**Folding six-rotor drone frame, 1850 mm wheelbase**

**Who needs it**
- Electricity grid operators, buying by tender, fly tools and sensors to pylons without roads.
- They own drives, packs and controllers. They need the airframe with its power distribution.

**Flight and landing**
- 34 inch propellers; 265 N full thrust per drive.
- Payload 25 kg; take-off mass up to 66 kg.
- Frame mass: 6.7 kg.
- Survives a level landing at three times its weight. Stands on 10 degree slopes.

**Transport and set-up**
- Folded, with drives on and propellers off: within 1300 x 1300 x 800 mm.
- One person, no tools, 5 minutes, at most 50 N by hand, no loose parts.
- One knock or snag must not unlock an arm.

**Must fit**
- Drives: 2 kg, up to 110 mm across. Mounts clamp a plain round 40 mm arm end with M3 cross screws 10 and 25 mm from its tip; the rotor axis is at 25 mm.
- Two power wires and a signal lead inside each arm.
- Two 14-cell packs in parallel, enclosed: together 160 x 200 x 130 mm and 10 kg, on 25 mm straps.
- Each drive takes 36 A in hover and 115 A for seconds.
- Payloads up to 350 mm high, hung on M4 screws.

**Environment**
- -10 to 40 °C, drizzle, grass and gravel. Dropped screws must not reach live copper.

**Supply**
- 150 frames a year, with spares for ten years. Crews swap a damaged arm with hex keys.
- Upper-middle price: tenders score it, but a crash costs more.
- The maker is a small airframe shop with printers, lathes, saws, mills, a router, sheet-metal machines and an oven. Its suppliers cover castings, mouldings, springs, coatings, composites and electronics.

---

**What the thrust does to an arm**

Six rotors on a 925 mm radius stand 925 mm apart. A 34 inch propeller is 864 mm, so 61 mm stays free. In hover each drive lifts 66 x 9.81 / 6 = 108 N; full thrust is 265 N. At the hub's edge, 207 mm from the centre, that makes 265 x 0.718 = 190 N m.

The motor mounts fix the arm at 40 mm outside. With a 1.5 mm wall, the tube bears 265 x 693 / 1683 mm³ = 109 MPa where it leaves the root clamp. Roll-wrapped carbon tube is good for 600 MPa. At 85 GPa the tip rises about 10 mm. Aluminium of the same section would add about 1 kg over six arms, so it loses.

A screw in the top of the root clamp would raise the stress to some 450 MPa at its hole's edge, a margin of 1.33 where airframes ask for 1.5. So the clamp's M2.5 screw sits at the tube's side. There the hole's edge is 1.35 mm from the axis of bending and bears 109 x 1.35 / 20 = 7 MPa, or some 30 MPa with the same rise. Shear is greatest there, though: the clamp holds the tube at two places 68 mm apart, with 265 x 693 / 68 = 2.7 kN. Over the tube's 181 mm² that makes 2 x 2700 / 181 = 30 MPa, and about four times as much, 120 MPa, at the hole's edge. This pull runs at 45 degrees to the tube, where it bears less than 600 MPa, so the hole is to be tested. So are the like holes in the hinge's fixed sleeve, which holds the tube over 57 mm with at least 265 x 566 / 57 = 2.6 kN.

**Where the arm folds**

A hinge at the hub's edge would leave 743 mm of arm to hang from a height of 636 mm. It would reach the ground, and swung further in, the six tubes would cross under the centre. I put the fold at 435 mm.

Hung straight down from there, the tip would be 90 mm above the ground, with its drive outside the hinges. At 125 degrees the tip is 170 mm up and the drive is tucked in. The two arms that fold between the legs have 125 mm between the struts, enough for a 110 mm drive.

**A hinge that thrust closes**

Full thrust bends the fold with 265 x 0.49 = 130 N m. With the pivot on top, the latch would carry this moment. I put the pivot 23 mm below the tube's axis, so thrust presses the upper edges of the two sleeves together. If that pressure centres 39 mm above the pivot, the pivot is pulled with 3.3 kN.

- The pivot is a 6 mm shoulder screw in two flanged bronze bushes: 3300 / (2 x 6 x 9) = 31 MPa.
- Behind the ears the fixed sleeve widens to a 28 mm web, and the gap has 3 mm corner radii. I estimate 200 MPa at the ears' roots.
- A disc spring draws the ears onto the bronze flanges with 4 kN. Two faces at 0.2 friction and a mean radius of 4.9 mm brake with 7.8 N m. A folded arm with its drive pulls with 5.4 N m, so it stays put at rest.
- With the drive 0.42 m below the pivot, a sideways jolt of (7.8 - 5.4) / (2 x 9.81 x 0.42) = 0.3 g would free a folded arm and swing its drive at the carrier. So a hook and loop strap ties its two tubes together beside the hinge, 63 mm from the pivot. A jolt of 1 g pulls the strap with (8.2 + 5.4 - 7.8) / 0.063 = 92 N, which its two legs share. Its sewn eye stays on the inner tube, and in flight the strap is wound round it.

**A latch that two actions open**

The latch has only the arm's weight and landing shocks to hold. A threaded collar over the joint would do it, but it can work loose unseen. I use a lever and link that stay joined to both sleeves. Shut, the lever lies 8.6 degrees past dead centre.

A rigid link would lose its hold with a few hundredths of wear. This one pushes through disc springs: 0.45 mm x 1200 N/mm = 540 N. At 57 mm from the pivot that is 31 N m, against 10 N m from a 2 kg drive and its tube. Dead centre squeezes the springs 0.18 mm more, to at most 760 N. A sprung plunger enters an eye under the lever, and must be pulled before the lever rises.

Opening takes 540 N x 2.4 mm / 99 mm = 13 N at the lever's tip, plus friction.

**The hub as a box**

On a single plate, the 190 N m would pull screws out of the plane over a 38 mm span, with 5 kN. I set each root socket between two 2.5 mm carbon plates, 52 mm apart. The moment then becomes 190 / 0.0545 = 3.5 kN in the plane of each plate. Six M3 screws per socket and plate bear on the carbon with 3500 / (6 x 3 x 2.5) = 78 MPa. Posts and tabbed walls close the box. The upper plate has a 170 mm hatch over the power board, and a deck stands above it.

**Legs that lean**

Vertical legs under the hub, 125 mm from the centre, would tip at about 10 degrees with the mass at deck height. Leaning the struts 20 degrees puts the skids at 337 mm, and tipping takes 25 degrees. The struts are 30 mm carbon tube with 1.5 mm walls. A level landing at three times the weight puts 486 N on each foot. Over 212 mm of offset that is 103 N m and about 113 MPa, without counting the tray's help. The frame stands on foam sleeves at the skid ends, so the skids bend too: 486 x 0.343 = 167 N m, or 183 MPa in the same tube. Inside the tee it is 196 MPa. The bolt there leans 20 degrees, so its hole's edge is up to 6.8 mm from the axis of bending and bears 196 x 6.8 / 15 = 89 MPa, or some 370 MPa with the rise at a hole.

The upper sockets grip the struts with an estimated 1.7 kN. The full weight on the skid tips pulls 1.1 kN, so with grip alone a hard landing there could draw a strut out. An M3 bolt therefore crosses each strut in its upper socket. At three times that pull the grip leaves it 3.3 - 1.7 = 1.6 kN, or 1600 / (2 x 3 x 1.5) = 178 MPa on the tube's walls. It sits 8 mm from the tube's end, where at most 8 / 30 of the bending arrives: 30 MPa, or some 125 MPa at the hole's edge.

**Packs, payload and current**

A 3 mm carbon tray is clamped to the four struts and hung from the hub by four posts. Walls and a door make it the battery bay. There is 180 mm between the strap slots and 148 mm under the battery plugs and the screws of their caps. The door's thumb screws are captive. Payloads hang from six M4 holes, with about 430 mm below them.

At full thrust six drives take 690 A, so each battery plug carries 345 A; it is rated at 400 A for 30 s. Each drive's socket is rated at 60 A, and 120 A for 30 s. The board is varnished and lies under a clear cover. I fit no fuse, because a blown one stops all rotors.

The cover guards only the board's top. A screw could still fall into an open drive socket, get under the board or, with one pack plugged in, touch the other battery plug's live pins. So every drive socket and battery plug has a soft cap, tied to it by a tongue, and resin covers the joints under the board.

The arm leads pass through bores of 36 and 32 mm in the hinge. Folding parts the centres of the two faces by 43 mm, so the leads need that much slack.

**Making 150 a year**

No mould or die pays at this number. Plates are routed from carbon sheet and tubes are sawn and drilled, both with diamond tools. Inner corners are round to suit the cutter. Clamps, hinge sleeves and levers are milled from aluminium 6061-T6, then anodised. Round posts are turned. Hinge screws, springs, plungers, arm straps, connectors with their caps and door fittings are bought.

**Assembly and swapping an arm**

Each hinge is built and its spring set on the bench, then its two tubes go in. The lower plate takes the leg sockets, root sockets, posts, board and bay. Walls and upper plate close the hub; legs, skids and door follow, then the arms and the deck. An arm is held by two pinch screws, one M3 screw and one M2.5 screw, all clear of the deck. To unplug its leads under the hatch, the deck's eight screws must come out too.

**Check against the brief**

- Wheelbase and propellers: met, 61 mm free.
- Arm at full thrust: met for the tube by calculation, with 109 MPa, and some 120 MPa at the screw hole in the root clamp's side. That hole, those in the fixed sleeve and the hinge ears are to be fatigue tested.
- Payload and take-off mass: full thrust is 6 x 265 / (66 x 9.81) = 2.5 times the weight. The tray's bending under 25 kg of payload and 10 kg of packs, 1.03 kN at 3 g, is still to be worked out; then both are to be tested.
- Frame mass: missed. I estimate 7.4 kg against 6.7 kg, of which 0.25 kg is board and connectors. Arm walls of 1 mm would save 0.4 kg, but the tip would rise 15 mm. They would bear 265 x 693 / 1165 = 158 MPa, so I take them if a test at full thrust shows that the clamps don't crush them; plates and milled parts must lose the other 0.3 kg.
- Level landing: strut and skid tubes hold by calculation, with at most 196 of 600 MPa away from holes. The skids' bolt holes have a margin of 1.6 on an estimated rise and are to be tested; joints and latch are to be tested too, since the hinge's preload only just covers 3 g.
- Slope: met, 25 degrees.
- Folded size: met, about 1030 x 1180 x 700 mm.
- No tools, no loose parts: met for the frame itself, missed with a wide payload, whose M4 screws must come out first. With one on, the arms are to hang straight down instead: 2 x 470 = 940 mm across the tubes leaves 180 mm a side for the drives. Two actions to unlock: met. Five minutes and 50 N: to be tested.
- Motor mounts, arm leads, packs, straps and payload height: met.
- Currents: met by the connectors' ratings, not shown for the board: its copper must be sized for 216 A in hover and 690 A for seconds; heating to be tested.
- Temperature: 30 K changes the link's fit by 0.02 mm, or about 25 N of 540 N; met for the latch.
- Grass and gravel: unloaded, the foam keeps the skid tees 6.5 mm off flat ground. At 66 kg the skids' bending alone takes 3 to 4 mm of that, so even small stones touch them; wear to be tested.
- Drizzle: to be tested; the sockets aren't sealed. If water reaches them, the hatch needs a lid. Dropped screws: met as long as every socket and battery plug that isn't in use wears its cap.
- Arm swap: met. Spares: the pieces we make need no tooling; bought ones must be stocked for the ten years.
- Price: not costed; to be worked out before the tender.

The design has these weak spots:

- Above about 180 N of thrust a drive, the root screws' friction of about 2.4 kN a plate is exceeded, and their shanks bear on the carbon. The arm's fatigue test must show whether the holes wear; if they do, the root sockets need dowel pins.
- A wide payload must come off before folding inward, as the arm tips reach within 130 mm of the centre.

Still missing from the model that follows:

- Due before a trial frame: the power board's copper.
- Due before the tender, but not before a trial frame: the 0.7 kg to be saved.

design.py (build123d, millimetres) builds the pieces and their assembly, and ends with product, the parts list, where each made piece names the folder of its shop programs. Its other words: bodies: what moves as one, the first standing still; joins: how the copies of a body hold; joints: a tree, each at 0 in the pose drawn; stops: copies that meet at the end of a range; loops: pins that close a linkage; springs: their two ends; cables: drawn only; order: each copy with the way it comes from, and how far; show: about six seconds of the product at work; carries: the load of its use; yearly: how many are made in a year; spec: the ratings, loads, sizes and flows of such a product; drives: what moves each axis; tools: tool points with their payload. Part 1 of 2:

FILE: design.py
import math

from build123d import *


# Hub
ARMS = 6
ARM_Z = 636
TIP_R = 950  # the rotor axes lie 25 further in: wheelbase 1850
HUB_GAP = 52
PLATE_T = 2.5
WALL_T = 1.5
HUB_APOTHEM = 182
HUB_WALL_APOTHEM = 178.5
HUB_WALL_L = 141
ROOT_R = 207
ROOT_TAB_R, ROOT_TAB_W = ROOT_R - 0.2, 56
HATCH_W, HATCH_CORNER = 170, 30
HUB_POST_R, HUB_POST_Y = 133, 23
LEAD_SLOT_Y, LEAD_SLOT_L, LEAD_SLOT_W = 143, 16, 6
WINDOW_X, WINDOW_W = -37, 14
SPARE_HOLE_X = 146.5
FRONT_HOLE_X, FRONT_HOLE_Y = 35, 169
TAB_W, TAB_ROOT = 20, 1.6
HUB_TABS = (-40, 40)
SLOT_W = WALL_T + 0.2
SLOT_L = TAB_W + 2 * TAB_ROOT + SLOT_W
LOWER_Z = ARM_Z - HUB_GAP / 2 - PLATE_T
UPPER_Z = ARM_Z + HUB_GAP / 2

# Deck and posts
DECK_W, DECK_T, DECK_CORNER = 244, 2, 22
DECK_POST_X, DECK_POST_YS = 113, (-96, -61, 61, 96)
DECK_POST_L = 32
POST_D, POST_THREAD, POST_DRILL, POST_CHAMFER = 6, 7, 10, 0.3
DECK_Z = UPPER_Z + PLATE_T + DECK_POST_L

# Screw holes and clamps
M3, M3_CORE, M3_CLEAR, M3_SEAT = 3, 2.5, 3.2, 6.2
M3_LOOSE = 3.5  # where a screw passes holes that are drilled apart
M4_CLEAR, M5 = 4.5, 5
KEY_D, KEY_L, KEY_HOLE = 2.5, 4, 2.7  # button screws that seat on a clamp's wall and reach through a hole of the tube
CLAMP_PLAY = 0.1
LEAD_IN = 0.4
SLIT_W = 1.5
SLIT_SAW_D = 40
BLEND = 8.5
SMALL_BLEND = 3.2

# Arm tubes
TUBE_D = 40
TUBE_WALL = 1.5
FOLD_R = 435
TUBE_ROOT_R = 156
MOTOR_HOLES = (10, 25)
ARM_STRAP_R, ARM_STRAP_D, ARM_STRAP_W = 338, 52, 20  # it ties the folded arm, and is wound round the inner tube in flight

# Pinch lug, the same on root sockets and hinge sleeves
SLEEVE_D = 44
SLEEVE_BORE = TUBE_D + CLAMP_PLAY
PINCH_W, PINCH_DEPTH, PINCH_L = 16, 30, 22
PINCH_Z, PINCH_SEAT, PINCH_SCREWS = -25.5, 7, (5.5, 16.5)
SLIT_SAW_Z = 1 - (TUBE_D + SLIT_SAW_D) / 2
KEY_SCREWS = (14, 51)  # from the sleeve's mouth
SIGHT_L, SIGHT_H = 14, 17  # a window between them
SIGHT_X = sum(KEY_SCREWS) / 2

# Root socket: x = 0 at its face
SOCKET_W, SOCKET_L, COLLAR_L = 55, 47, 25
SOCKET_POCKET_X, SOCKET_POCKET_L, SOCKET_POCKET_W, SOCKET_SLIT_END = -22, 34, 41, -5
SOCKET_SCREW_XS, SOCKET_SCREW_Y, SOCKET_THREAD, SOCKET_DRILL = (-5, -33, -43), 24, 6.5, 9
SOCKET_KEY_X, COLLAR_KEY_X = -43, 5  # the collar's screw sits at the side, where bending hardly strains the tube
SOCKET_WINDOW_X, SOCKET_WINDOW_L, SOCKET_WINDOW_H = -24.5, 27, 30
POCKET_CORNER = 4.2

# Fold hinge: x = 0 where the two sleeves meet
FIXED_L, FOLDING_L = 76, 70
FIXED_STOP, FIXED_PASSAGE = 19, 36
FOLDING_STOP, FOLDING_PASSAGE = 5, 32
FOLD_ANGLE = 125
PIVOT = (-7.5, -23)
EAR_R, EAR_GAP_L = 7.5, 18
WEB_W, WEB_L, WEB_BLEND = 28, 22, 3  # the keel widens behind the ears and takes the pivot's pull; its step and the gap's corners are round
TONGUE_R, TONGUE_W, HEEL_R, HEEL_DEPTH = 6.5, 18, 12, 34
# The pivot is a shoulder screw with a disc spring under its lock nut. It draws the ears onto the flanges of two bronze bushes with 4 kN,
# which brakes the fold with 7.8 N m: the nut is tightened until it takes 16 N at the rotor axis. An arm with a 2 kg drive pulls with 5.4 N m
# when folded; let go when straight, it comes to rest short of its stop
BUSH_OD, BUSH_L, BUSH_FLANGE, BUSH_PRESS, FORK_PLAY = 8, 8, 1, 0.03, 0.06
EAR_GAP = TONGUE_W + 2 * BUSH_FLANGE + FORK_PLAY
HEAD_SEAT_Y, HEAD_SEAT_D, NUT_SEAT_Y, NUT_SEAT_D = 16, 11, 15, 13
SLIT_L = 40
LUG_W, LUG_R, LUG_SHELF, LUG_FOOT = 14.4, 5, 21, 22.3
FIXED_LUG_L, FOLDING_LUG_L = 22, 25
LEVER_PIN, LEVER_PIN_D = (-5, 31.5), 5
LINK_PIN = (8, 33)
ROD_SLOT_W, ROD_SLOT_DEPTH = 3.5, 4
SLIP, RUNNING = 0.02, 0.03
PIN_SCREW_L = 4  # a set screw keeps the lever's pin from turning in the lug

# Lever: origin on its pin
LEVER_DROOP = 2  # shut, it lies 8.6 degrees past the dead centre, well beyond the friction angle of its pins (4.7)
LEVER_NOSE, NOSE_R, LEVER_TIP = -9, 30, 99
LEVER_TOP, LEVER_UNDER, LEVER_ROOF, LEVER_RIB = 9.5, 5.5, 7.3, -1
HEAD_W, HEAD_END, CHEEK_R = 30, 15, 5.5
SHANK_W, SHANK_START, TIP_CORNER, LEVER_CHAMFER = 22, 21, 3, 1.5
CHANNEL_W, CHANNEL_END = LUG_W + 0.4, 32
RIB_START, RIB_END = 37, 84
LEVER_ARM, KNUCKLE_R = 73, 7.3
FORK_W, FORK_START, FORK_END = 8.6, 54, 86  # room for the link's spring between the knuckle's cheeks
EYE, EYE_R, EYE_HOLE = (21.5, -5.3), 3.6, 3
# The safety catch is an index plunger in the folding sleeve's lug. A 45 degree ramp pushes its pin back as the lever shuts, and it springs into the eye
RAMP_W = 1.9

# Link. Its rod slides in the lever's trunnion and pushes on it through a stack of disc springs: 540 N shut, 710 N at the dead centre.
# The spring nut is reached with the arm folded, and set one turn past where the shut hinge loses its play; the keeper nut then gets its gap
TRUNNION_D, KNUCKLE_D, TRUNNION_L, TRUNNION_PLAY = 6, 10, 14, 0.04
SPRING_SEAT, KEEPER_SEAT, SEAT_W, KEEPER_GAP = 1.5, 2.5, 8.4, 0.2
ROD_D, ROD_PAST, ROD_TAIL, ROD_THREADS = 3, 3, 6, (9, 19)
LOCK_THREAD, LOCK_DRILL = 6.2, 7  # for the screw that keeps the rod from turning

# Landing gear
SKID_X, SKID_L, SKID_D = 337, 1180, 30
STRUT_WALL, SKID_WALL = 1.5, 1.5
FOAM_D, FOAM_L, FOAM_BORE = 48, 290, 29.5
SKID_Z = FOAM_D / 2
STRUT_Y, STRUT_LEAN = 77.5, 20
LEG_BORE = SKID_D + CLAMP_PLAY
LEG_PASSAGE = 26
LEG_CLAMP_D = 35
LEG_EAR_W, LEG_EAR_REACH, LEG_SCREW_Y = 12, 24, 20
TEE_L, TEE_SOCKET_D, TEE_SHOULDER, TEE_TOP, TEE_STOP = 48, 36, 19, 42, 16.5
TEE_SKID_BORE, TEE_STRUT_BORE = SKID_D + 0.04, SKID_D + 0.2  # the slit shuts on the skid first, and then on the strut
TEE_SCREW_ZS, TEE_BOLT_ZS = (22.5, 36), (0, 30)  # one bolt crosses the strut, and one the skid
FLANGE_X, FLANGE_L, FLANGE_W, FLANGE_CORNER = 2.5, 42, 52, 5
FLANGE_SCREW_XS, FLANGE_SCREW_Y = (-14, 19), 21
FLANGE_FOOT, LEG_SOCKET_L, LEG_SOCKET_SCREWS = 12, 42, (22, 36)
STRUT_BOLT_Z, STRUT_BOLT_SEAT = 20, 17.2  # it crosses the strut near its upper end, and is tapped into the socket's far wall
STRUT_SPAN = (LOWER_Z - SKID_Z) / math.cos(math.radians(STRUT_LEAN))
STRUT_TOP_X = SKID_X - STRUT_SPAN * math.sin(math.radians(STRUT_LEAN))
STRUT_L = STRUT_SPAN - TEE_STOP - FLANGE_FOOT

# Battery bay
TRAY_Z, TRAY_L, TRAY_W, TRAY_T, TRAY_CORNER = 435.5, 338, 240, 3, 20
SADDLE_Z, SADDLE_T, SADDLE_GAP = 430, 10, 1
SADDLE_LUG_W, SADDLE_LUG_REACH, SADDLE_LUG_TOP, TRAY_SCREW_X = 12, 31, 18, 160
STRAP_SLOT_X, STRAP_SLOT_Y, STRAP_SLOT_L, STRAP_SLOT_W = 92, 55, 30, 4  # for 25 mm straps
PAYLOAD_YS = (-90, 0, 90)  # holes for the payload's M4 screws, in line with the straps' slots
BAY_H = LOWER_Z - TRAY_Z - TRAY_T
BAY_SIDE_X, BAY_SIDE_Y, BAY_SIDE_L, BAY_BACK_Y = 105.25, 2.75, 225, 116.25
BAY_BACK_L = 2 * BAY_SIDE_X + WALL_T
BAY_TABS = (-70, 0, 70)
BAY_POST_X, BAY_POST_Y = 98, 109
DOOR_POST_X, DOOR_POST_Y, DOOR_POST_W, DOOR_T = 104, -114, 8, 2
DOOR_Y = -TRAY_W / 2
DOOR_LEFT, DOOR_RIGHT, DOOR_BOTTOM, DOOR_TOP, DOOR_EAR_R = -99.5, 102, 0.5, 165, 5
DOOR_FITTING_ZS = (53, 117)
DOOR_ANGLE = 170

# Power board, under the hatch: six sockets for the drives on top, and below it the leads of two battery plugs
BOARD_Y, BOARD_L, BOARD_W, BOARD_T, BOARD_CORNER = 18, 104, 72, 2, 3
BOARD_HOLE_X, BOARD_HOLE_Y, SPACER_L = 47, 31, 15
OUTLET_PITCH, OUTLET_Y, OUTLET_HOLE = 27, 24, 5.3
LEAD_D, LEAD_HOLE = 8, 6  # 16 mm2 silicone cable
COVER_T, COVER_GAP, COVER_LAP, COVER_PLAY = 1.5, 3, 3, 0.4
PLUG_X, PLUG_Y, PLUG_WAY_Y, PLUG_WAY_L, PLUG_WAY_W = 30, -17, 12, 48, 28  # the plugs lie flat under the bay's ceiling and face the door
BOARD_Z = LOWER_Z + PLATE_T + SPACER_L
COVER_Z = BOARD_Z + BOARD_T + COVER_GAP

# Bought units; the pivot pin is a shoulder screw to ISO 7379
PIVOT_D = 6  # shoulder diameter, h8
PIVOT_L = 30  # shoulder length, +0.25 / 0
PIVOT_M = 5  # thread, major diameter
PIVOT_PITCH = 0.8  # thread pitch
PIVOT_B = 9.5  # thread length below the shoulder, neck included
PIVOT_NECK = 3.86  # neck diameter between thread and shoulder
PIVOT_NECKW = 2.4  # neck length, without thread
PIVOT_RELIEF = 2  # grinding relief under the head, where the shoulder doesn't guide
PIVOT_HEAD = 10  # head diameter
PIVOT_K = 4.5  # head height
PIVOT_HEX = 3  # hexagon socket, across flats
PIVOT_SOCKET = 2.4  # socket depth
SHIM_OD, SHIM_T = 12, 0.5  # DIN 988
DISC_OD, DISC_ID, DISC_T, DISC_H = 11, 5.3, 1.2, 1.35  # DIN 6796, 1.55 high when free
STACK_OD, STACK_ID, STACK_PAIRS, STACK_PAIR_T, STACK_FREE, STACK_L = 8, 3.2, 4, 1, 4.8, 4.35  # DIN 2093 8 x 3.2 x 0.5
FLANGE_NUT_H, FLANGE_NUT_RIM, THIN_NUT_H = 4, 1, 1.5
LEVER_PIN_L, LEVER_PIN_HEAD_D, LEVER_PIN_HEAD_H = 25, 8, 2
CLIP_GROOVE, CLIP_OD, CLIP_T, CLIP_PLAY = 4, 9, 0.7, 0.2  # DIN 6799
LOCK_SCREW_L, LOCK_TIP_D, LOCK_TIP_L = 5, 1.4, 0.7
PLUNGER_L, PLUNGER_COLLAR, PLUNGER_COLLAR_H, PLUNGER_PIN, PLUNGER_NOSE, PLUNGER_STROKE = 14, 6, 2, 2.5, 1.7, 2
PLUNGER_KNOB_D, PLUNGER_KNOB_H = 8, 4
KNOB_THREAD, KNOB_TURNS, KNOB_D, KNOB_DISC, KNOB_GROOVES = 4, 7, 16, 3.5, 46
KNOB_REACH = 0.7 * KNOB_TURNS
FERRULE_D, FERRULE_H, FERRULE_SHANK = 8, 6, 5.6
PLUG_L, PLUG_W, PLUG_H, PLUG_WALL, PLUG_MOUTH, PLUG_PIN, PLUG_PITCH, PLUG_INSERTS = 44, 18, 40, 1.2, 16, 10, 22, (9, 20)
OUTLET_L, OUTLET_W, OUTLET_H, OUTLET_PIN, OUTLET_POLES, OUTLET_POST, OUTLET_TAIL = 24, 12, 18, 6, 12, 5, 3.5
CAP_T, CAP_TONGUE, CAP_COLLAR, CAP_REACH, CAP_STUD = 1.2, 6, 3, 13, 6
PLUG_CAP_TONGUE, PLUG_CAP_REACH, PLUG_CAP_SLEEVE, PLUG_CAP_GRIP = 10, 25, 13, 8
HINGE_L, HINGE_W, HINGE_T, HINGE_KNUCKLE, HINGE_PIN = 30, 22, 0.9, 3.7, 1.9
HINGE_HOLE_X, HINGE_HOLE_Y, M25, M25_CLEAR = 6.6, 10, 2.5, 2.7
HINGE_X = -DOOR_POST_X + HINGE_HOLE_X

BELOW = (Align.CENTER, Align.CENTER, Align.MAX)
ABOVE = (Align.CENTER, Align.CENTER, Align.MIN)
SIDES = (1, -1)


def turned(point, angle, about=(0, 0)):
    """A point of the plane, turned about the origin and then carried to another point."""
    c, s = math.cos(math.radians(angle)), math.sin(math.radians(angle))
    return about[0] + point[0] * c - point[1] * s, about[1] + point[0] * s + point[1] * c


def touching(point, centre, radius, side):
    """Where the tangent from a point touches a circle; side 1 is anticlockwise about the centre."""
    dx, dy = point[0] - centre[0], point[1] - centre[1]
    return turned((radius, 0), math.degrees(math.atan2(dy, dx) + side * math.acos(radius / math.hypot(dx, dy))), centre)


def near(vertices, *points):
    return [min(vertices, key=lambda v: math.dist((v.X, v.Y), p)) for p in points]


def facing(origin, normal):
    """A plane whose holes run into the piece, against the normal."""
    return Plane(origin=origin, z_dir=normal)


KNUCKLE_PIN = turned((LEVER_ARM, 0), -LEVER_DROOP, LEVER_PIN)
CATCH = turned(EYE, -LEVER_DROOP, LEVER_PIN)
PIVOT_SEATS = [(1, HEAD_SEAT_Y, HEAD_SEAT_D), (-1, NUT_SEAT_Y, NUT_SEAT_D)]
LINK_L = math.dist(LINK_PIN, KNUCKLE_PIN)
LINK_DROOP = math.degrees(math.asin((LINK_PIN[1] - KNUCKLE_PIN[1]) / LINK_L))
ROD_L = ROD_PAST + round(LINK_L) + ROD_TAIL
SQUEEZE = math.ceil(100 * (LINK_L + math.dist(LEVER_PIN, LINK_PIN) - LEVER_ARM)) / 100  # by so much the link's spring gives at the dead centre


def linkage(fold):
    """How far the lever has risen, and the link has turned on it, when the arm is folded by so much."""
    x, z = turned((LINK_PIN[0] - PIVOT[0], LINK_PIN[1] - PIVOT[1]), -fold, (PIVOT[0] - LEVER_PIN[0], PIVOT[1] - LEVER_PIN[1]))
    corner = lambda a, b, opposite: math.degrees(math.acos((a * a + b * b - opposite**2) / (2 * a * b)))
    span, link = math.hypot(x, z), LINK_L - SQUEEZE
    return math.degrees(math.atan2(z, x)) + corner(LEVER_ARM, span, link) + LEVER_DROOP, corner(LEVER_ARM, link, span) + LINK_DROOP - LEVER_DROOP


LEVER_RANGE = [math.floor(10 * linkage(FOLD_ANGLE)[0]) / 10, math.ceil(10 * max(linkage(a)[0] for a in range(1, FOLD_ANGLE))) / 10]
LINK_ANGLE = math.floor(100 * linkage(FOLD_ANGLE)[1]) / 100
INNER_TUBE_L = FOLD_R - FIXED_STOP - TUBE_ROOT_R
OUTER_TUBE_L = TIP_R - FOLD_R - FOLDING_STOP
SADDLE_RISE = (SADDLE_Z - SKID_Z) / math.cos(math.radians(STRUT_LEAN))
SADDLE_X = SKID_X - SADDLE_RISE * math.sin(math.radians(STRUT_LEAN))
SADDLE_SEAT = turned((TRAY_SCREW_X - SADDLE_X, TRAY_Z - SADDLE_Z), -STRUT_LEAN)

ARM_ANGLES = [360 / ARMS * k for k in range(ARMS)]
WALL_ANGLES = [a - 90 for a in ARM_ANGLES]
SOCKET_HOLES = [turned((ROOT_R + x, s * SOCKET_SCREW_Y), a) for a in ARM_ANGLES for x in SOCKET_SCREW_XS for s in SIDES]
KEY_HOLES = [turned((ROOT_R + SOCKET_KEY_X, 0), a) for a in ARM_ANGLES]
HUB_POSTS = [turned((HUB_POST_R, s * HUB_POST_Y), a) for a in ARM_ANGLES for s in SIDES]
DECK_POSTS = [(s * DECK_POST_X, y) for s in SIDES for y in DECK_POST_YS]
FLANGE_HOLES = [(s * (STRUT_TOP_X + x), t * STRUT_Y + u * FLANGE_SCREW_Y) for s in SIDES for t in SIDES for x in FLANGE_SCREW_XS for u in SIDES]
BAY_POSTS = [(s * BAY_POST_X, BAY_POST_Y) for s in SIDES]
BAY_HOLES = BAY_POSTS + [(s * DOOR_POST_X, DOOR_POST_Y) for s in SIDES]
TRAY_HOLES = [(s * TRAY_SCREW_X, t * STRUT_Y) for s in SIDES for t in SIDES]
BOARD_HOLES = [(s * BOARD_HOLE_X, t * BOARD_HOLE_Y) for s in SIDES for t in SIDES]
OUTLETS = [(k * OUTLET_PITCH, s * OUTLET_Y) for s in SIDES for k in (-1, 0, 1)]
LEAD_XS = [s * (PLUG_X - t * PLUG_PITCH / 2) for s in SIDES for t in SIDES]  # plus and minus of each plug
PLUG_HOLES = [(s * PLUG_X, PLUG_Y - y) for s in SIDES for y in PLUG_INSERTS]
PAYLOAD_HOLES = [(s * STRAP_SLOT_X, y) for s in SIDES for y in PAYLOAD_YS]
SPACERS = [(x, BOARD_Y + y) for x, y in BOARD_HOLES]
HUB_SLOTS = [Location(turned((HUB_WALL_APOTHEM, s), a), a + 90) for a in WALL_ANGLES for s in HUB_TABS]
BAY_SLOTS = [Location((s * BAY_SIDE_X, BAY_SIDE_Y + y), 90) for s in SIDES for y in BAY_TABS] + [Location((x, BAY_BACK_Y)) for x in BAY_TABS]
LEAD_SLOTS = [Location((0, s * LEAD_SLOT_Y)) for s in SIDES]
STRAP_SLOTS = [Location((s * STRAP_SLOT_X, t * STRAP_SLOT_Y), 90) for s in SIDES for t in SIDES]
HINGE_HOLE_ZS = [z + s * HINGE_HOLE_Y for z in DOOR_FITTING_ZS for s in SIDES]


# Plates and walls


def hub_outline():
    with BuildSketch() as outline:
        RegularPolygon(HUB_APOTHEM, ARMS, major_radius=False)
        RegularPolygon(ROOT_TAB_R, ARMS, major_radius=False, rotation=180 / ARMS, mode=Mode.INTERSECT)
        with PolarLocations(ROOT_TAB_R, ARMS):
            Rectangle(SOCKET_L, ROOT_TAB_W, align=(Align.MAX, Align.CENTER))
        corners = lambda inside: [v for v in outline.vertices() if (math.hypot(v.X, v.Y) < ROOT_TAB_R) == inside]
        fillet(corners(True), POCKET_CORNER)
        fillet(corners(False), TAB_ROOT)
        with Locations(*HUB_SLOTS):
            SlotOverall(SLOT_L, SLOT_W, mode=Mode.SUBTRACT)
        with Locations(*SOCKET_HOLES, *HUB_POSTS):
            Circle(M3_CLEAR / 2, mode=Mode.SUBTRACT)
    return outline.sketch


def make_upper_plate():
    spare = [(s * SPARE_HOLE_X, y) for s in SIDES for y in DECK_POST_YS] + [(s * FRONT_HOLE_X, t * FRONT_HOLE_Y) for s in SIDES for t in SIDES]
    with BuildPart() as plate:
        with BuildSketch():
            add(hub_outline())
            RectangleRounded(HATCH_W, HATCH_W, HATCH_CORNER, mode=Mode.SUBTRACT)
            with Locations(*LEAD_SLOTS):
                SlotOverall(LEAD_SLOT_L, LEAD_SLOT_W, mode=Mode.SUBTRACT)
            with Locations(*KEY_HOLES, *DECK_POSTS, *spare):
                Circle(M3_CLEAR / 2, mode=Mode.SUBTRACT)
        extrude(amount=PLATE_T)
    return plate.part


def make_lower_plate():
    with BuildPart() as plate:
        with BuildSketch():
            add(hub_outline())
            with Locations(*BAY_SLOTS):
                SlotOverall(SLOT_L, SLOT_W, mode=Mode.SUBTRACT)
            with Locations(*[(s * PLUG_X, PLUG_WAY_Y) for s in SIDES]):
                RectangleRounded(PLUG_WAY_L, PLUG_WAY_W, POCKET_CORNER, mode=Mode.SUBTRACT)  # the battery plugs and their leads pass into the bay
            with Locations(*FLANGE_HOLES, *BAY_HOLES, *SPACERS, *PLUG_HOLES):
                Circle(M3_CLEAR / 2, mode=Mode.SUBTRACT)
        extrude(amount=PLATE_T)
    return plate.part


def tabbed_wall(length, height, tabs):
    with BuildSketch() as wall:
        Rectangle(length, height)
        with Locations(*[(x, 0) for x in tabs]):
            Rectangle(TAB_W, height + 2 * PLATE_T)
        fillet([v for v in wall.vertices() if abs(v.X) < length / 2 - 1 and abs(v.Y) < height / 2 + 1], TAB_ROOT)
        fillet([v for v in wall.vertices() if abs(v.Y) > height / 2 + PLATE_T - 0.1], 2 * LEAD_IN)
    return wall.sketch


def make_hub_wall():
    with BuildPart() as wall:
        extrude(tabbed_wall(HUB_WALL_L, HUB_GAP, HUB_TABS), WALL_T)
    return wall.part


def make_front_wall():
    with BuildPart() as wall:
        with BuildSketch():
            add(tabbed_wall(HUB_WALL_L, HUB_GAP, HUB_TABS))
            with Locations((WINDOW_X, 0)):
                RectangleRounded(WINDOW_W, WINDOW_W, TAB_ROOT, mode=Mode.SUBTRACT)
        extrude(amount=WALL_T)
    return wall.part


def make_deck():
    with BuildPart() as deck:
        with BuildSketch():
            RectangleRounded(DECK_W, DECK_W, DECK_CORNER)
            with Locations(*DECK_POSTS):
                Circle(M3_CLEAR / 2, mode=Mode.SUBTRACT)
        extrude(amount=DECK_T)
    return deck.part


def make_tray():
    with BuildPart() as tray:
        with BuildSketch():
            RectangleRounded(TRAY_L, TRAY_W, TRAY_CORNER)
            with Locations(*BAY_SLOTS):
                SlotOverall(SLOT_L, SLOT_W, mode=Mode.SUBTRACT)
            with Locations(*STRAP_SLOTS):
                SlotOverall(STRAP_SLOT_L, STRAP_SLOT_W, mode=Mode.SUBTRACT)
            with Locations(*BAY_HOLES, *TRAY_HOLES):
                Circle(M3_CLEAR / 2, mode=Mode.SUBTRACT)
            with Locations(*PAYLOAD_HOLES):
                Circle(M4_CLEAR / 2, mode=Mode.SUBTRACT)
        extrude(amount=TRAY_T)
    return tray.part


def make_bay_side():
    with BuildPart() as wall:
        extrude(tabbed_wall(BAY_SIDE_L, BAY_H, BAY_TABS), WALL_T)
    return wall.part


def make_bay_back():
    with BuildPart() as wall:
        extrude(tabbed_wall(BAY_BACK_L, BAY_H, BAY_TABS), WALL_T)
    return wall.part


def make_bay_door():
    with BuildPart() as door:
        with BuildSketch() as outline:
            with Locations(((DOOR_LEFT + DOOR_RIGHT) / 2, (DOOR_BOTTOM + DOOR_TOP) / 2)):
                RectangleRounded(DOOR_RIGHT - DOOR_LEFT, DOOR_TOP - DOOR_BOTTOM, TAB_ROOT)
            with Locations(*[(DOOR_POST_X, z) for z in DOOR_FITTING_ZS]):
                Circle(DOOR_EAR_R)
            fillet(near(outline.vertices(), *[(DOOR_RIGHT, z + s * DOOR_EAR_R) for z in DOOR_FITTING_ZS for s in SIDES]), SMALL_BLEND)
            with Locations(*[(DOOR_POST_X, z) for z in DOOR_FITTING_ZS]):
                Circle(FERRULE_SHANK / 2, mode=Mode.SUBTRACT)
            with Locations(*[(HINGE_X + HINGE_HOLE_X, z) for z in HINGE_HOLE_ZS]):
                Circle(M25_CLEAR / 2, mode=Mode.SUBTRACT)
        extrude(amount=DOOR_T)
    return door.part


def make_power_board():
    with BuildPart() as board:
        with BuildSketch():
            RectangleRounded(BOARD_L, BOARD_W, BOARD_CORNER)
            with Locations(*BOARD_HOLES):
                Circle(M3_CLEAR / 2, mode=Mode.SUBTRACT)
            with Locations(*[(x, 0) for x in LEAD_XS]):
                Circle(LEAD_HOLE / 2, mode=Mode.SUBTRACT)
            with Locations(*OUTLETS), GridLocations(OUTLET_POLES, 0, 2, 1):
                Circle(OUTLET_HOLE / 2, mode=Mode.SUBTRACT)
        extrude(amount=BOARD_T)
    return board.part


def make_board_cover():
    """It keeps drips, tools and dropped screws off the board; only the sockets stand through it."""
    with BuildPart() as cover:
        with BuildSketch():
            RectangleRounded(BOARD_L + 2 * COVER_LAP, BOARD_W + 2 * COVER_LAP, BOARD_CORNER + COVER_LAP)
            with Locations(*BOARD_HOLES):
                Circle(M3_CLEAR / 2, mode=Mode.SUBTRACT)
            with Locations(*OUTLETS):
                RectangleRounded(OUTLET_L + 2 * COVER_PLAY, OUTLET_W + 2 * COVER_PLAY, TAB_ROOT, mode=Mode.SUBTRACT)
        extrude(amount=COVER_T)
    return cover.part


# Posts


def blind_thread(thread, drill):
    """What a tapped M3 hole takes away below z = 0: the thread, the rest of the core hole and the drill's point."""
    point = M3_CORE / 2 / math.tan(math.radians(59))
    with BuildPart() as hole:
        with BuildSketch(Plane.XZ):
            Polygon((0, 0), (0, -drill - point), (M3_CORE / 2, -drill), (M3_CORE / 2, -thread), (M3 / 2, -thread), (M3 / 2, 0), align=None)
        revolve(axis=Axis.Z)
    return hole.part


def round_post(length):
    hole = blind_thread(POST_THREAD, POST_DRILL)
    with BuildPart() as post:
        Cylinder(POST_D / 2, length, align=ABOVE)
        chamfer(post.edges().filter_by(GeomType.CIRCLE), POST_CHAMFER)
        with Locations(facing((0, 0, length), (0, 0, 1)), facing((0, 0, 0), (0, 0, -1))):
            add(hole, mode=Mode.SUBTRACT)
    return post.part


def make_hub_post():
    return round_post(HUB_GAP)


def make_deck_post():
    return round_post(DECK_POST_L)


def make_bay_post():
    return round_post(BAY_H)


def door_post(proud, thread, heights):
    """A square post with its front face at -y, standing proud by so much, and tapped across."""
    hole = blind_thread(POST_THREAD, POST_DRILL)
    with BuildPart() as post:
        with Locations((0, -proud / 2, 0)):
            Box(DOOR_POST_W, DOOR_POST_W + proud, BAY_H, align=ABOVE)
        with Locations(facing((0, 0, BAY_H), (0, 0, 1)), facing((0, 0, 0), (0, 0, -1))):
            add(hole, mode=Mode.SUBTRACT)
        with Locations(*[facing((0, 0, z), (0, -1, 0)) for z in heights]):
            Hole(thread / 2)
    return post.part


def make_hinge_post():
    return door_post(DOOR_T, M25, HINGE_HOLE_ZS)


def make_latch_post():
    return door_post(0, KNOB_THREAD, DOOR_FITTING_ZS)


# Tubes: along z from 0


def tube(diameter, wall, length, across=(), one_wall=()):
    """A hole is (z, diameter): across it passes both walls along y, else the wall at -x."""
    with BuildPart() as piece:
        with BuildSketch():
            Circle(diameter / 2)
            Circle(diameter / 2 - wall, mode=Mode.SUBTRACT)
        extrude(amount=length)
        for z, d in across:
            with Locations(facing((0, 0, z), (0, 1, 0))):
                Cylinder(d / 2, 2 * diameter, mode=Mode.SUBTRACT)
        for z, d in one_wall:
            with Locations(facing((0, 0, z), (-1, 0, 0))):
                Cylinder(d / 2, diameter, align=ABOVE, mode=Mode.SUBTRACT)
    return piece.part


INNER_TUBE_HOLES = [(ROOT_R + COLLAR_KEY_X - TUBE_ROOT_R, KEY_HOLE)] + [(FOLD_R - FIXED_L + x - TUBE_ROOT_R, KEY_HOLE) for x in KEY_SCREWS]
INNER_TUBE_KEYS = [(ROOT_R + SOCKET_KEY_X - TUBE_ROOT_R, M3_LOOSE)]
OUTER_TUBE_HOLES = [(FOLDING_L - x - FOLDING_STOP, KEY_HOLE) for x in KEY_SCREWS] + [(OUTER_TUBE_L - x, M3_CLEAR) for x in MOTOR_HOLES]
STRUT_HOLES = [(TEE_BOLT_ZS[1] - TEE_STOP, M3_LOOSE), (STRUT_L + FLANGE_FOOT - STRUT_BOLT_Z, M3_LOOSE)]
SKID_HOLES = [(SKID_L / 2 + s * STRUT_Y, M3_LOOSE) for s in SIDES]


def make_inner_tube():
    return tube(TUBE_D, TUBE_WALL, INNER_TUBE_L, INNER_TUBE_HOLES, INNER_TUBE_KEYS)


def make_outer_tube():
    return tube(TUBE_D, TUBE_WALL, OUTER_TUBE_L, OUTER_TUBE_HOLES)  # its end takes a 40 mm motor clamp


def make_strut():
    return tube(SKID_D, STRUT_WALL, STRUT_L, STRUT_HOLES)


def make_skid_tube():
    return tube(SKID_D, SKID_WALL, SKID_L, SKID_HOLES)


def make_skid_foam():
    return tube(FOAM_D, (FOAM_D - FOAM_BORE) / 2, FOAM_L)


# Clamps


def keyhole(diameter, width, reach, blend):
    """A disc with a rib that reaches along y, blended into it."""
    with BuildSketch() as outline:
        Circle(diameter / 2)
        with Locations((0, reach / 2)):
            Rectangle(width, abs(reach))
        root = math.copysign(math.sqrt(diameter**2 - width**2) / 2, reach)
        fillet(near(outline.vertices(), *[(s * width / 2, root) for s in SIDES]), blend)
    return outline.sketch


def tube_seat(diameter, depth):
    """What a bore with a lead-in takes away below z = 0."""
    r = diameter / 2
    with BuildPart() as seat:
        with BuildSketch(Plane.XZ):
            Polygon((0, 0), (0, -depth), (r, -depth), (r, -LEAD_IN), (r + LEAD_IN, 0), align=None)
        revolve(axis=Axis.Z)
    return seat.part


def pinch_hole(seat):
    """What an M3 pinch screw takes away: seat and clearance above the slit at z = 0, thread below it."""
    far = 3 * seat
    with BuildPart() as hole:
        with BuildSketch(Plane.XZ):
            Polygon((0, far), (0, -far), (M3 / 2, -far), (M3 / 2, 0), (M3_CLEAR / 2, 0), (M3_CLEAR / 2, seat), (M3_SEAT / 2, seat), (M3_SEAT / 2, far), align=None)
        revolve(axis=Axis.Z)
    return hole.part


def sleeve_slit(start, end):
    """The sawn slit under a sleeve, between two places of the saw's centre."""
    with BuildPart() as slit:
        with BuildSketch(Plane.XZ), Locations(((start + end) / 2, SLIT_SAW_Z)):
            SlotCenterToCenter(abs(end - start), SLIT_SAW_D)
        extrude(amount=SLIT_W / 2, both=True)
    return slit.part


def make_root_socket():
    collar = keyhole(SLEEVE_D, PINCH_W, -PINCH_DEPTH, BLEND)
    seat, pinch = tube_seat(SLEEVE_BORE, SOCKET_L + COLLAR_L), pinch_hole(PINCH_SEAT)
    thread, slit = blind_thread(SOCKET_THREAD, SOCKET_DRILL), sleeve_slit(COLLAR_L, SOCKET_SLIT_END)
    with BuildPart() as socket:
        Box(SOCKET_L, SOCKET_W, HUB_GAP, align=(Align.MAX, Align.CENTER, Align.CENTER))
        with BuildSketch(Plane.YZ):
            add(collar)
        extrude(amount=COLLAR_L)
        with Locations(facing((COLLAR_L, 0, 0), (1, 0, 0))):
            add(seat, mode=Mode.SUBTRACT)
        with BuildSketch(), Locations((SOCKET_POCKET_X, 0)):
            RectangleRounded(SOCKET_POCKET_L, SOCKET_POCKET_W, POCKET_CORNER)
        extrude(amount=HUB_GAP, both=True, mode=Mode.SUBTRACT)
        with BuildSketch(Plane.XZ), Locations((SOCKET_WINDOW_X, 0)):
            RectangleRounded(SOCKET_WINDOW_L, SOCKET_WINDOW_H, POCKET_CORNER)
        extrude(amount=SOCKET_W, both=True, mode=Mode.SUBTRACT)
        with Locations(*[facing((x, s * SOCKET_SCREW_Y, t * HUB_GAP / 2), (0, 0, t)) for x in SOCKET_SCREW_XS for s in SIDES for t in SIDES]):
            add(thread, mode=Mode.SUBTRACT)
        with Locations((SOCKET_KEY_X, 0, 0)):
            Cylinder(M3 / 2, HUB_GAP, align=ABOVE, mode=Mode.SUBTRACT)
        with Locations(facing((COLLAR_KEY_X, 0, 0), (0, 1, 0))):
            Cylinder(KEY_D / 2, SLEEVE_D, align=ABOVE, mode=Mode.SUBTRACT)
        with Locations(*[facing((COLLAR_L - x, 0, PINCH_Z), (0, 1, 0)) for x in PINCH_SCREWS]):
            add(pinch, mode=Mode.SUBTRACT)
        add(slit, mode=Mode.SUBTRACT)
    return socket.part


# Fold hinge


def lug_outline(pin, left, right):
    """The side of a lug on top of a sleeve: round about its pin, with straight flanks down to two feet."""
    with BuildSketch() as outline:
        with BuildLine():
            a, b = touching(left, pin, LUG_R, -1), touching(right, pin, LUG_R, 1)
            Polyline(a, left, (left[0], 0), (right[0], 0), right, b)
            ThreePointArc(b, (pin[0], pin[1] + LUG_R), a)
        make_face()
    return outline.sketch


def top_lug(pin, start, end):
    section = keyhole(SLEEVE_D, LUG_W, pin[1] + 2 * LUG_R, BLEND)
    side = lug_outline(pin, (start, LUG_FOOT), (end, LUG_FOOT))
    with BuildPart() as lug:
        with BuildSketch(Plane.YZ.offset(start)):
            add(section)
        extrude(amount=end - start)
        with BuildSketch(Plane.XZ):
            add(side)
        extrude(amount=SLEEVE_D, both=True, mode=Mode.INTERSECT)
        with Locations(*[((start + end) / 2, s * (LUG_W + SLEEVE_D) / 2, LUG_SHELF) for s in SIDES]):
            Box(2 * (end - start), SLEEVE_D, SLEEVE_D, align=ABOVE, mode=Mode.SUBTRACT)  # flat flanks for the lever's cheeks
    return lug.part


def web_section():
    return keyhole(SLEEVE_D, WEB_W, -PINCH_DEPTH, BLEND)


def ear_web():
    """The wide end of the fixed sleeve's keel, with its step blended into the sleeve."""
    narrow, wide = keyhole(SLEEVE_D, PINCH_W, -SLEEVE_D, BLEND), web_section()
    with BuildPart() as web:
        Box(WEB_L, 2 * SLEEVE_D, 2 * SLEEVE_D, align=(Align.MAX, Align.CENTER, Align.CENTER))
        with BuildSketch(Plane.YZ):
            add(narrow)
        extrude(amount=-FIXED_L)
        step = web.edges().filter_by_position(Axis.X, -WEB_L - 1, -WEB_L + 1)
        fillet([edge for edge in step if edge.center().length < SLEEVE_D], WEB_BLEND)
        with BuildSketch(Plane.YZ):
            add(wide)
        extrude(amount=-WEB_L - WEB_BLEND, mode=Mode.INTERSECT)
    return web.part


def make_fixed_sleeve():
    section, lug, web = keyhole(SLEEVE_D, PINCH_W, -PINCH_DEPTH, BLEND), top_lug(LEVER_PIN, -FIXED_LUG_L, 0), ear_web()
    seat, pinch, slit = tube_seat(SLEEVE_BORE, FIXED_L - FIXED_STOP), pinch_hole(PINCH_SEAT), sleeve_slit(-FIXED_L, SLIT_L - FIXED_L)
    with BuildPart() as sleeve:
        with BuildSketch(Plane.YZ):
            add(section)
        extrude(amount=-FIXED_L)
        add(web)
        Box(2 * EAR_R, SLEEVE_D, EAR_R - PIVOT[1], align=(Align.MAX, Align.CENTER, Align.MAX))
        with BuildSketch(Plane.XZ) as keel:
            with Locations((PINCH_L - FIXED_L, PIVOT[1])):
                Rectangle(FIXED_L, PINCH_DEPTH, align=(Align.MIN, Align.MAX))
            with Locations(PIVOT):
                Circle(EAR_R, mode=Mode.SUBTRACT)
            fillet(near(keel.vertices(), (PINCH_L - FIXED_L, PIVOT[1]), (PIVOT[0] - EAR_R, PIVOT[1])), SMALL_BLEND)
        extrude(amount=SLEEVE_D, both=True, mode=Mode.SUBTRACT)
        add(lug)
        with Locations(facing((-FIXED_L, 0, 0), (-1, 0, 0))):
            add(seat, mode=Mode.SUBTRACT)
            Hole(FIXED_PASSAGE / 2)
        with BuildSketch():
            RectangleRounded(2 * EAR_GAP_L, EAR_GAP, WEB_BLEND)
        extrude(amount=-SLEEVE_D, mode=Mode.SUBTRACT)
        with BuildSketch(Plane.XY.offset(PIVOT[1])):
            Trapezoid(EAR_GAP + 2 * LEAD_IN, LEAD_IN, 45, rotation=90, align=(Align.CENTER, Align.MIN))  # leads the bushes' flanges between the ears
        extrude(amount=2 * EAR_R, both=True, mode=Mode.SUBTRACT)
        with BuildSketch(Plane.XZ):
            with Locations(PIVOT):
                Circle((PIVOT_D + SLIP) / 2)
            with Locations(LEVER_PIN):
                Circle((LEVER_PIN_D + SLIP) / 2)
            with Locations(*[(x - FIXED_L, 0) for x in KEY_SCREWS]):
                Circle(KEY_D / 2)
            with Locations((SIGHT_X - FIXED_L, 0)):
                RectangleRounded(SIGHT_L, SIGHT_H, SMALL_BLEND)
        extrude(amount=SLEEVE_D, both=True, mode=Mode.SUBTRACT)
        for s, y, d in PIVOT_SEATS:
            with Locations(facing((PIVOT[0], s * y, PIVOT[1]), (0, s, 0))):
                Cylinder(d / 2, SLEEVE_D, align=ABOVE, mode=Mode.SUBTRACT)
        with Locations(facing((0, 0, LEVER_PIN[1]), (1, 0, 0))):
            Cylinder(M3 / 2, FIXED_LUG_L, align=BELOW, mode=Mode.SUBTRACT)
        with Locations(*[facing((x - FIXED_L, 0, PINCH_Z), (0, 1, 0)) for x in PINCH_SCREWS]):
            add(pinch, mode=Mode.SUBTRACT)
        add(slit, mode=Mode.SUBTRACT)
    return sleeve.part


def under_folding_sleeve():
    """The side of the folding sleeve below its axis: tongue, heel, keel and pinch lug. The heel meets the fixed sleeve's keel at the end of the fold."""
    heel_angle = FOLD_ANGLE - 180
    root, heel = turned((TONGUE_R, 0), heel_angle, PIVOT), turned((HEEL_R, 0), heel_angle, PIVOT)
    back, step = (heel[0] + PIVOT[1] - heel[1], PIVOT[1]), (FOLDING_L - PINCH_L, PIVOT[1])
    top = (PIVOT[0], PIVOT[1] + TONGUE_R)
    with BuildSketch() as outline:
        with BuildLine():
            ThreePointArc(top, (PIVOT[0] - TONGUE_R, PIVOT[1]), root)
            Polyline(root, heel, back, step, (step[0], -HEEL_DEPTH), (FOLDING_L, -HEEL_DEPTH), (FOLDING_L, SLEEVE_D), (0, SLEEVE_D), (0, top[1]), top)
        make_face()
        fillet(near(outline.vertices(), root, back, step), SMALL_BLEND)
    return outline.sketch


def make_folding_sleeve():
    section, head = keyhole(SLEEVE_D, PINCH_W, -PINCH_DEPTH, BLEND), keyhole(SLEEVE_D, TONGUE_W, -HEEL_DEPTH, BLEND)
    side, lug, bush_seat = under_folding_sleeve(), top_lug(LINK_PIN, 0, FOLDING_LUG_L), tube_seat(BUSH_OD, TONGUE_W / 2)
    seat, pinch, slit = tube_seat(SLEEVE_BORE, FOLDING_L - FOLDING_STOP), pinch_hole(PINCH_SEAT), sleeve_slit(FOLDING_L, FOLDING_L - SLIT_L)
    with BuildPart() as sleeve:
        with BuildSketch(Plane.YZ):
            add(section)
        extrude(amount=FOLDING_L)
        with BuildSketch(Plane.YZ):
            add(head)
        extrude(amount=FOLDING_LUG_L)
        with Locations((0, 0, PIVOT[1] + TONGUE_R)):
            Box(2 * EAR_R, TONGUE_W, HEEL_DEPTH, align=(Align.MAX, Align.CENTER, Align.MAX))
        with BuildSketch(Plane.XZ):
            add(side)
        extrude(amount=SLEEVE_D, both=True, mode=Mode.INTERSECT)
        add(lug)
        with Locations(facing((FOLDING_L, 0, 0), (1, 0, 0))):
            add(seat, mode=Mode.SUBTRACT)
            Hole(FOLDING_PASSAGE / 2)
        with BuildSketch(Plane.XZ):
            with Locations(LINK_PIN):
                Circle(TRUNNION_D / 2)
            with Locations(CATCH):
                Circle(M5 / 2)
            with Locations(*[(FOLDING_L - x, 0) for x in KEY_SCREWS]):
                Circle(KEY_D / 2)
            with Locations((FOLDING_L - SIGHT_X, 0)):
                RectangleRounded(SIGHT_L, SIGHT_H, SMALL_BLEND)
        extrude(amount=SLEEVE_D, both=True, mode=Mode.SUBTRACT)
        with Locations(*[facing((PIVOT[0], s * TONGUE_W / 2, PIVOT[1]), (0, s, 0)) for s in SIDES]):
            add(bush_seat, mode=Mode.SUBTRACT)
        with Locations((LINK_PIN[0], 0, LINK_PIN[1] - ROD_SLOT_DEPTH)):
            Box(2 * FOLDING_LUG_L, ROD_SLOT_W, SLEEVE_D, align=ABOVE, mode=Mode.SUBTRACT)
        with Locations(*[facing((FOLDING_L - x, 0, PINCH_Z), (0, 1, 0)) for x in PINCH_SCREWS]):
            add(pinch, mode=Mode.SUBTRACT)
        add(slit, mode=Mode.SUBTRACT)
    return sleeve.part


def lever_plan(widths, end):
    """The lever from above: a round nose, and then each (x, width) up to the end."""
    half = [*[(x, w / 2) for x, w in widths], (end, widths[-1][1] / 2)]
    corner = (LEVER_NOSE + NOSE_R - math.sqrt(NOSE_R**2 - half[0][1] ** 2), half[0][1])
    both = lambda points: [(x, s * y) for x, y in points for s in SIDES]
    left, right = both([corner])
    with BuildSketch() as plan:
        with BuildLine():
            Polyline(right, *[(x, -y) for x, y in half], *half[::-1], left)
            ThreePointArc(left, (LEVER_NOSE, 0), right)
        make_face()
        fillet(near(plan.vertices(), *both(half[:-1])), POCKET_CORNER)
        fillet(near(plan.vertices(), *both([corner, half[-1]])), TIP_CORNER)
    return plan.sketch


def lever_side(side):
    """Only the cheek on side 1 has the eye."""
    nose, waist, knuckle = (LEVER_NOSE, LEVER_UNDER), (EYE[0] - 3 * EYE_R, LEVER_RIB), (LEVER_ARM, 0)
    rib_end, tail = (LEVER_ARM - 1.5 * KNUCKLE_R, LEVER_RIB), (RIB_END, LEVER_UNDER)
    with BuildSketch() as outline:
        with BuildLine():
            a, b = touching(nose, (0, 0), CHEEK_R, 1), touching(waist, (0, 0), CHEEK_R, -1)
            c, d = touching(rib_end, knuckle, KNUCKLE_R, 1), touching(tail, knuckle, KNUCKLE_R, -1)
            ThreePointArc(a, (0, -CHEEK_R), b)
            Polyline(b, waist, rib_end, c)
            ThreePointArc(c, (LEVER_ARM, -KNUCKLE_R), d)
            Polyline(d, tail, (LEVER_TIP + 1, LEVER_UNDER), (LEVER_TIP + 1, LEVER_TOP + 1), (LEVER_NOSE - 1, LEVER_TOP + 1), (LEVER_NOSE - 1, LEVER_UNDER), nose, a)
        make_face()
        if side > 0:
            with Locations(EYE):
                Circle(EYE_R)
                Rectangle(2 * EYE_R, -EYE[1], align=(Align.CENTER, Align.MIN))
            fillet(near(outline.vertices(), *[(EYE[0] + s * EYE_R, LEVER_RIB) for s in SIDES]), SMALL_BLEND)
        fillet(near(outline.vertices(), waist, rib_end, tail), SMALL_BLEND)
    return outline.sketch


def lever_plate():
    return lever_plan([(HEAD_END, HEAD_W), (SHANK_START, SHANK_W)], LEVER_TIP)


def lever_rib():
    return lever_plan([(RIB_START, SHANK_W), (RIB_START + 2 * POCKET_CORNER, LUG_W)], LEVER_TIP - 2 * TIP_CORNER)


def lever_fork():
    with BuildSketch() as fork:
        with Locations(((FORK_START + FORK_END) / 2, 0)):
            RectangleRounded(FORK_END - FORK_START, FORK_W, SMALL_BLEND)
    return fork.sketch


def make_lever():
    plate, rib, fork, with_eye, plain = lever_plate(), lever_rib(), lever_fork(), lever_side(1), lever_side(-1)
    with BuildPart() as lever:
        with BuildSketch(Plane.XY.offset(LEVER_UNDER)):
            add(plate)
        extrude(amount=LEVER_TOP - LEVER_UNDER)
        chamfer(lever.faces().sort_by(Axis.Z)[-1].edges(), LEVER_CHAMFER)
        with BuildSketch(Plane.XY.offset(LEVER_UNDER)):
            add(rib)
        extrude(amount=-SHANK_W)
        with BuildSketch(Plane.XZ):
            add(with_eye)
        extrude(amount=HEAD_W, both=True, mode=Mode.INTERSECT)
        with BuildSketch(Plane.XZ):
            with Locations(EYE):
                Rectangle(4 * EYE_R, 4 * EYE_R)
            add(plain, mode=Mode.SUBTRACT)
        extrude(amount=HEAD_W, mode=Mode.SUBTRACT)
        with BuildSketch(Plane.XY.offset(LEVER_ROOF)):
            RectangleRounded(2 * CHANNEL_END, CHANNEL_W, POCKET_CORNER)
            add(fork)
        extrude(amount=-SHANK_W, mode=Mode.SUBTRACT)
        with BuildSketch(Plane.YZ.offset(EYE[0])), Locations((0, EYE[1] - EYE_R)):
            Trapezoid(CHANNEL_W + 2 * RAMP_W, RAMP_W, 45, align=(Align.CENTER, Align.MIN))
        extrude(amount=EYE_R, both=True, mode=Mode.SUBTRACT)
        with Locations((LEVER_ARM, 0, ROD_SLOT_DEPTH)):
            Box(2 * LEVER_ARM, ROD_SLOT_W, SHANK_W, align=BELOW, mode=Mode.SUBTRACT)
        with BuildSketch(Plane.XZ):
            Circle((LEVER_PIN_D + RUNNING) / 2)
            with Locations((LEVER_ARM, 0)):
                Circle(KNUCKLE_D / 2)
            with Locations(EYE):
                Circle(EYE_HOLE / 2)
        extrude(amount=HEAD_W, both=True, mode=Mode.SUBTRACT)
    return lever.part


def trunnion_blank(d, hole):
    with BuildPart() as blank:
        Cylinder((d - TRUNNION_PLAY) / 2, TRUNNION_L)
        chamfer(blank.edges().filter_by(GeomType.CIRCLE), LEAD_IN)
        with Locations(Plane.YZ):
            Hole(hole / 2)
    return blank.part


def make_lever_trunnion():
    """The spring bears on its flat at -x, and the keeper nut on the other when the lever is open."""
    blank = trunnion_blank(KNUCKLE_D, M3_CLEAR)
    with BuildPart() as trunnion:
        add(blank)
        with Locations((-SPRING_SEAT - KNUCKLE_D / 2, 0, 0), (KEEPER_SEAT + KNUCKLE_D / 2, 0, 0)):
            Box(KNUCKLE_D, KNUCKLE_D, SEAT_W, mode=Mode.SUBTRACT)
    return trunnion.part


def make_sleeve_trunnion():
    blank, thread = trunnion_blank(TRUNNION_D, ROD_D), blind_thread(LOCK_THREAD, LOCK_DRILL)
    with BuildPart() as trunnion:
        add(blank)
        with Locations((0, 0, TRUNNION_L / 2)):
            add(thread, mode=Mode.SUBTRACT)
    return trunnion.part


def make_link_rod():
    with BuildPart() as rod:
        Cylinder(ROD_D / 2, ROD_L, align=ABOVE)
        chamfer(rod.edges().filter_by(GeomType.CIRCLE), POST_CHAMFER)
    return rod.part


def make_pivot_bush():
    """Its flange stands on z = 0, on the tongue."""
    with BuildPart() as bush:
        Cylinder(TONGUE_R, BUSH_FLANGE, align=ABOVE)
        Cylinder((BUSH_OD + BUSH_PRESS) / 2, BUSH_L, align=BELOW)
        ends = bush.edges().filter_by(GeomType.CIRCLE).sort_by(Axis.Z)
        chamfer([ends[0], ends[-1]], POST_CHAMFER)
        Hole((PIVOT_D + RUNNING) / 2)
    return bush.part


# Landing gear: z along the strut, x outward


def make_strut_socket():
    """Its origin lies on the lower plate, on the strut's axis."""
    flange = Plane.XY.rotated((0, STRUT_LEAN, 0))
    section = keyhole(LEG_CLAMP_D, LEG_EAR_W, -LEG_EAR_REACH, POCKET_CORNER)
    seat, pinch, bolt = tube_seat(LEG_BORE, LEG_SOCKET_L - FLANGE_FOOT), pinch_hole(LEG_EAR_W / 2), pinch_hole(STRUT_BOLT_SEAT)
    thread = blind_thread(SOCKET_THREAD, SOCKET_DRILL)
    with BuildPart() as socket:
        with BuildSketch(flange):
            with Locations((FLANGE_X, 0)):
                RectangleRounded(FLANGE_L, FLANGE_W, FLANGE_CORNER)
        extrude(amount=-LEG_SOCKET_L)
        split(bisect_by=Plane.XY.offset(-FLANGE_FOOT), keep=Keep.TOP)
        with BuildSketch(Plane.XY.offset(-FLANGE_FOOT)):
            add(section)
        extrude(amount=FLANGE_FOOT - LEG_SOCKET_L)
        with Locations(facing((0, 0, -LEG_SOCKET_L), (0, 0, -1))):
            add(seat, mode=Mode.SUBTRACT)
            Hole(LEG_PASSAGE / 2)
        with Locations(flange), Locations(*[(x, s * FLANGE_SCREW_Y) for x in FLANGE_SCREW_XS for s in SIDES]):
            add(thread, mode=Mode.SUBTRACT)
        with Locations(facing((0, 0, -STRUT_BOLT_Z), (1, 0, 0))):
            add(bolt, mode=Mode.SUBTRACT)
        with Locations(*[facing((0, -LEG_SCREW_Y, -z), (1, 0, 0)) for z in LEG_SOCKET_SCREWS]):
            add(pinch, mode=Mode.SUBTRACT)
        # The slit runs on through the flange, so that both screws draw the socket shut on the strut
        Box(SLIT_W, FLANGE_W, 2 * LEG_SOCKET_L, align=(Align.CENTER, Align.MAX, Align.CENTER), mode=Mode.SUBTRACT)
    return socket.part

def eared_ring(diameter):
    with BuildSketch() as ring:
        for s in SIDES:
            add(keyhole(diameter, LEG_EAR_W, s * LEG_EAR_REACH, POCKET_CORNER))
    return ring.sketch


def make_skid_tee():
    """Its origin lies on the skid's axis, which runs along y."""
    ends, socket = keyhole(LEG_CLAMP_D, LEG_EAR_W, TEE_TOP, POCKET_CORNER), eared_ring(TEE_SOCKET_D)
    strut_seat, skid_seat, pinch = tube_seat(TEE_STRUT_BORE, TEE_TOP - TEE_STOP), tube_seat(TEE_SKID_BORE, TEE_L / 2), pinch_hole(LEG_EAR_W / 2)
    with BuildPart() as tee:
        with BuildSketch(Plane.XZ):
            add(ends)
        extrude(amount=TEE_L / 2, both=True)
        Box(LEG_CLAMP_D, TEE_SOCKET_D, TEE_TOP, align=ABOVE)
        with BuildSketch(Plane.XY.offset(TEE_SHOULDER)):
            Rectangle(2 * TEE_L, 2 * TEE_L)
            add(socket, mode=Mode.SUBTRACT)
        extrude(amount=TEE_TOP, mode=Mode.SUBTRACT)
        with Locations(*[facing((0, s * TEE_L / 2, 0), (0, s, 0)) for s in SIDES]):
            add(skid_seat, mode=Mode.SUBTRACT)
        with Locations((0, 0, TEE_TOP)):
            add(strut_seat, mode=Mode.SUBTRACT)
            Hole(LEG_PASSAGE / 2, TEE_TOP)
        with Locations(*[facing((0, s * LEG_SCREW_Y, z), (1, 0, 0)) for s in SIDES for z in TEE_SCREW_ZS]):
            add(pinch, mode=Mode.SUBTRACT)
        with Locations(*[facing((0, 0, z), (1, 0, 0)) for z in TEE_BOLT_ZS]):
            Hole(M3_LOOSE / 2)
        Box(SLIT_W, 2 * TEE_L, 2 * TEE_TOP, align=ABOVE, mode=Mode.SUBTRACT)
    return tee.part


def half_clamp(side):
    """Half a ring round the strut, with an ear at each end: side 1 lies outward."""
    with BuildSketch() as half:
        add(eared_ring(LEG_CLAMP_D))
        Circle(SKID_D / 2, mode=Mode.SUBTRACT)
        with Locations((side * (SADDLE_GAP + TEE_L) / 2, 0)):
            Rectangle(TEE_L, 2 * TEE_L, mode=Mode.INTERSECT)
    return half.sketch


def saddle_plan():
    ring, lug = half_clamp(-1), keyhole(LEG_CLAMP_D, SADDLE_LUG_W, SADDLE_LUG_REACH, POCKET_CORNER)
    with BuildSketch() as plan:
        add(lug, rotation=90)
        with Locations((-LEG_CLAMP_D / 4, 0)):
            Rectangle(TEE_L, TEE_L, align=(Align.MAX, Align.CENTER), mode=Mode.INTERSECT)
        Circle(SKID_D / 2, mode=Mode.SUBTRACT)
        add(ring)
    return plan.sketch


def make_tray_saddle():
    seat = Plane(Pos(SADDLE_SEAT[0], 0, SADDLE_SEAT[1]) * Rot(0, STRUT_LEAN, 0))
    plan, thread = saddle_plan(), blind_thread(SOCKET_THREAD, SOCKET_DRILL)
    with BuildPart() as saddle:
        with BuildSketch(Plane.XY.offset(-SADDLE_T / 2)):
            add(plan)
        extrude(amount=SADDLE_LUG_TOP + SADDLE_T / 2)
        with Locations((-LEG_CLAMP_D / 2, 0, SADDLE_T / 2)):
            Box(TEE_L, 2 * TEE_L, TEE_L, align=(Align.MIN, Align.CENTER, Align.MIN), mode=Mode.SUBTRACT)
        split(bisect_by=seat, keep=Keep.BOTTOM)
        with Locations(seat):
            add(thread, mode=Mode.SUBTRACT)
        with Locations(*[facing((0, s * LEG_SCREW_Y, 0), (1, 0, 0)) for s in SIDES]):
            Hole(M3 / 2)
    return saddle.part


def make_saddle_cap():
    ring, pinch = half_clamp(1), pinch_hole(LEG_EAR_W / 2)
    with BuildPart() as cap:
        extrude(ring, SADDLE_T / 2, both=True)
        with Locations(*[facing((0, s * LEG_SCREW_Y, 0), (1, 0, 0)) for s in SIDES]):
            add(pinch, mode=Mode.SUBTRACT)
    return cap.part


# Bought parts


def screw_shank(d, length):
    with BuildPart() as shank:
        Cylinder(d / 2, length, align=BELOW)
        chamfer(shank.edges().sort_by(Axis.Z)[0], 0.12 * d)
    return shank.part


def make_button_screw(d, length):
    head, high, key = {3: (5.7, 1.65, 2), 2.5: (4.7, 1.4, 1.5)}[d]
    shank = screw_shank(d, length)
    with BuildPart() as screw:
        with BuildSketch(Plane.XZ):
            with BuildLine():
                Polyline((0.22 * head, high), (0, high), (0, 0), (head / 2, 0), (head / 2, 0.15 * high))
                RadiusArc((head / 2, 0.15 * high), (0.22 * head, high), -0.6 * head)
            make_face()
        revolve(axis=Axis.Z)
        with BuildSketch(Plane.XY.offset(high)):
            RegularPolygon(key / 2, 6, major_radius=False)
        extrude(amount=-0.65 * high, mode=Mode.SUBTRACT)
        add(shank)
    return screw.part


def make_cap_screw(length):
    shank = screw_shank(M3, length)
    with BuildPart() as screw:
        Cylinder(2.75, 3, align=ABOVE)
        chamfer(screw.edges().sort_by(Axis.Z)[-1], 0.3)
        with BuildSketch(Plane.XY.offset(3)):
            RegularPolygon(1.25, 6, major_radius=False)
        extrude(amount=-1.6, mode=Mode.SUBTRACT)
        add(shank)
    return screw.part


def make_set_screw(d, length):
    shank = screw_shank(d, length)
    with BuildPart() as screw:
        add(shank)
        with BuildSketch():
            RegularPolygon(d / 4, 6, major_radius=False)
        extrude(amount=-0.39 * length, mode=Mode.SUBTRACT)
    return screw.part


def make_rod_lock_screw():
    """Its brass tip ends at z = 0."""
    body = make_set_screw(M3, LOCK_SCREW_L - LOCK_TIP_L)
    with BuildPart() as screw:
        Cylinder(LOCK_TIP_D / 2, LOCK_TIP_L, align=ABOVE)
        with Locations((0, 0, LOCK_SCREW_L)):
            add(body)
    return screw.part


def make_nut(d, flats, high, collar=0):
    with BuildPart() as nut:
        with BuildSketch():
            RegularPolygon(flats / 2, 6, major_radius=False)
        extrude(amount=high)
        if collar:
            Cylinder(0.45 * flats, high + collar, align=ABOVE)
        Hole(d / 2)
    return nut.part


def make_ring(outside, inside, high):
    with BuildPart() as ring:
        Cylinder(outside / 2, high, align=ABOVE)
        Hole(inside / 2)
    return ring.part
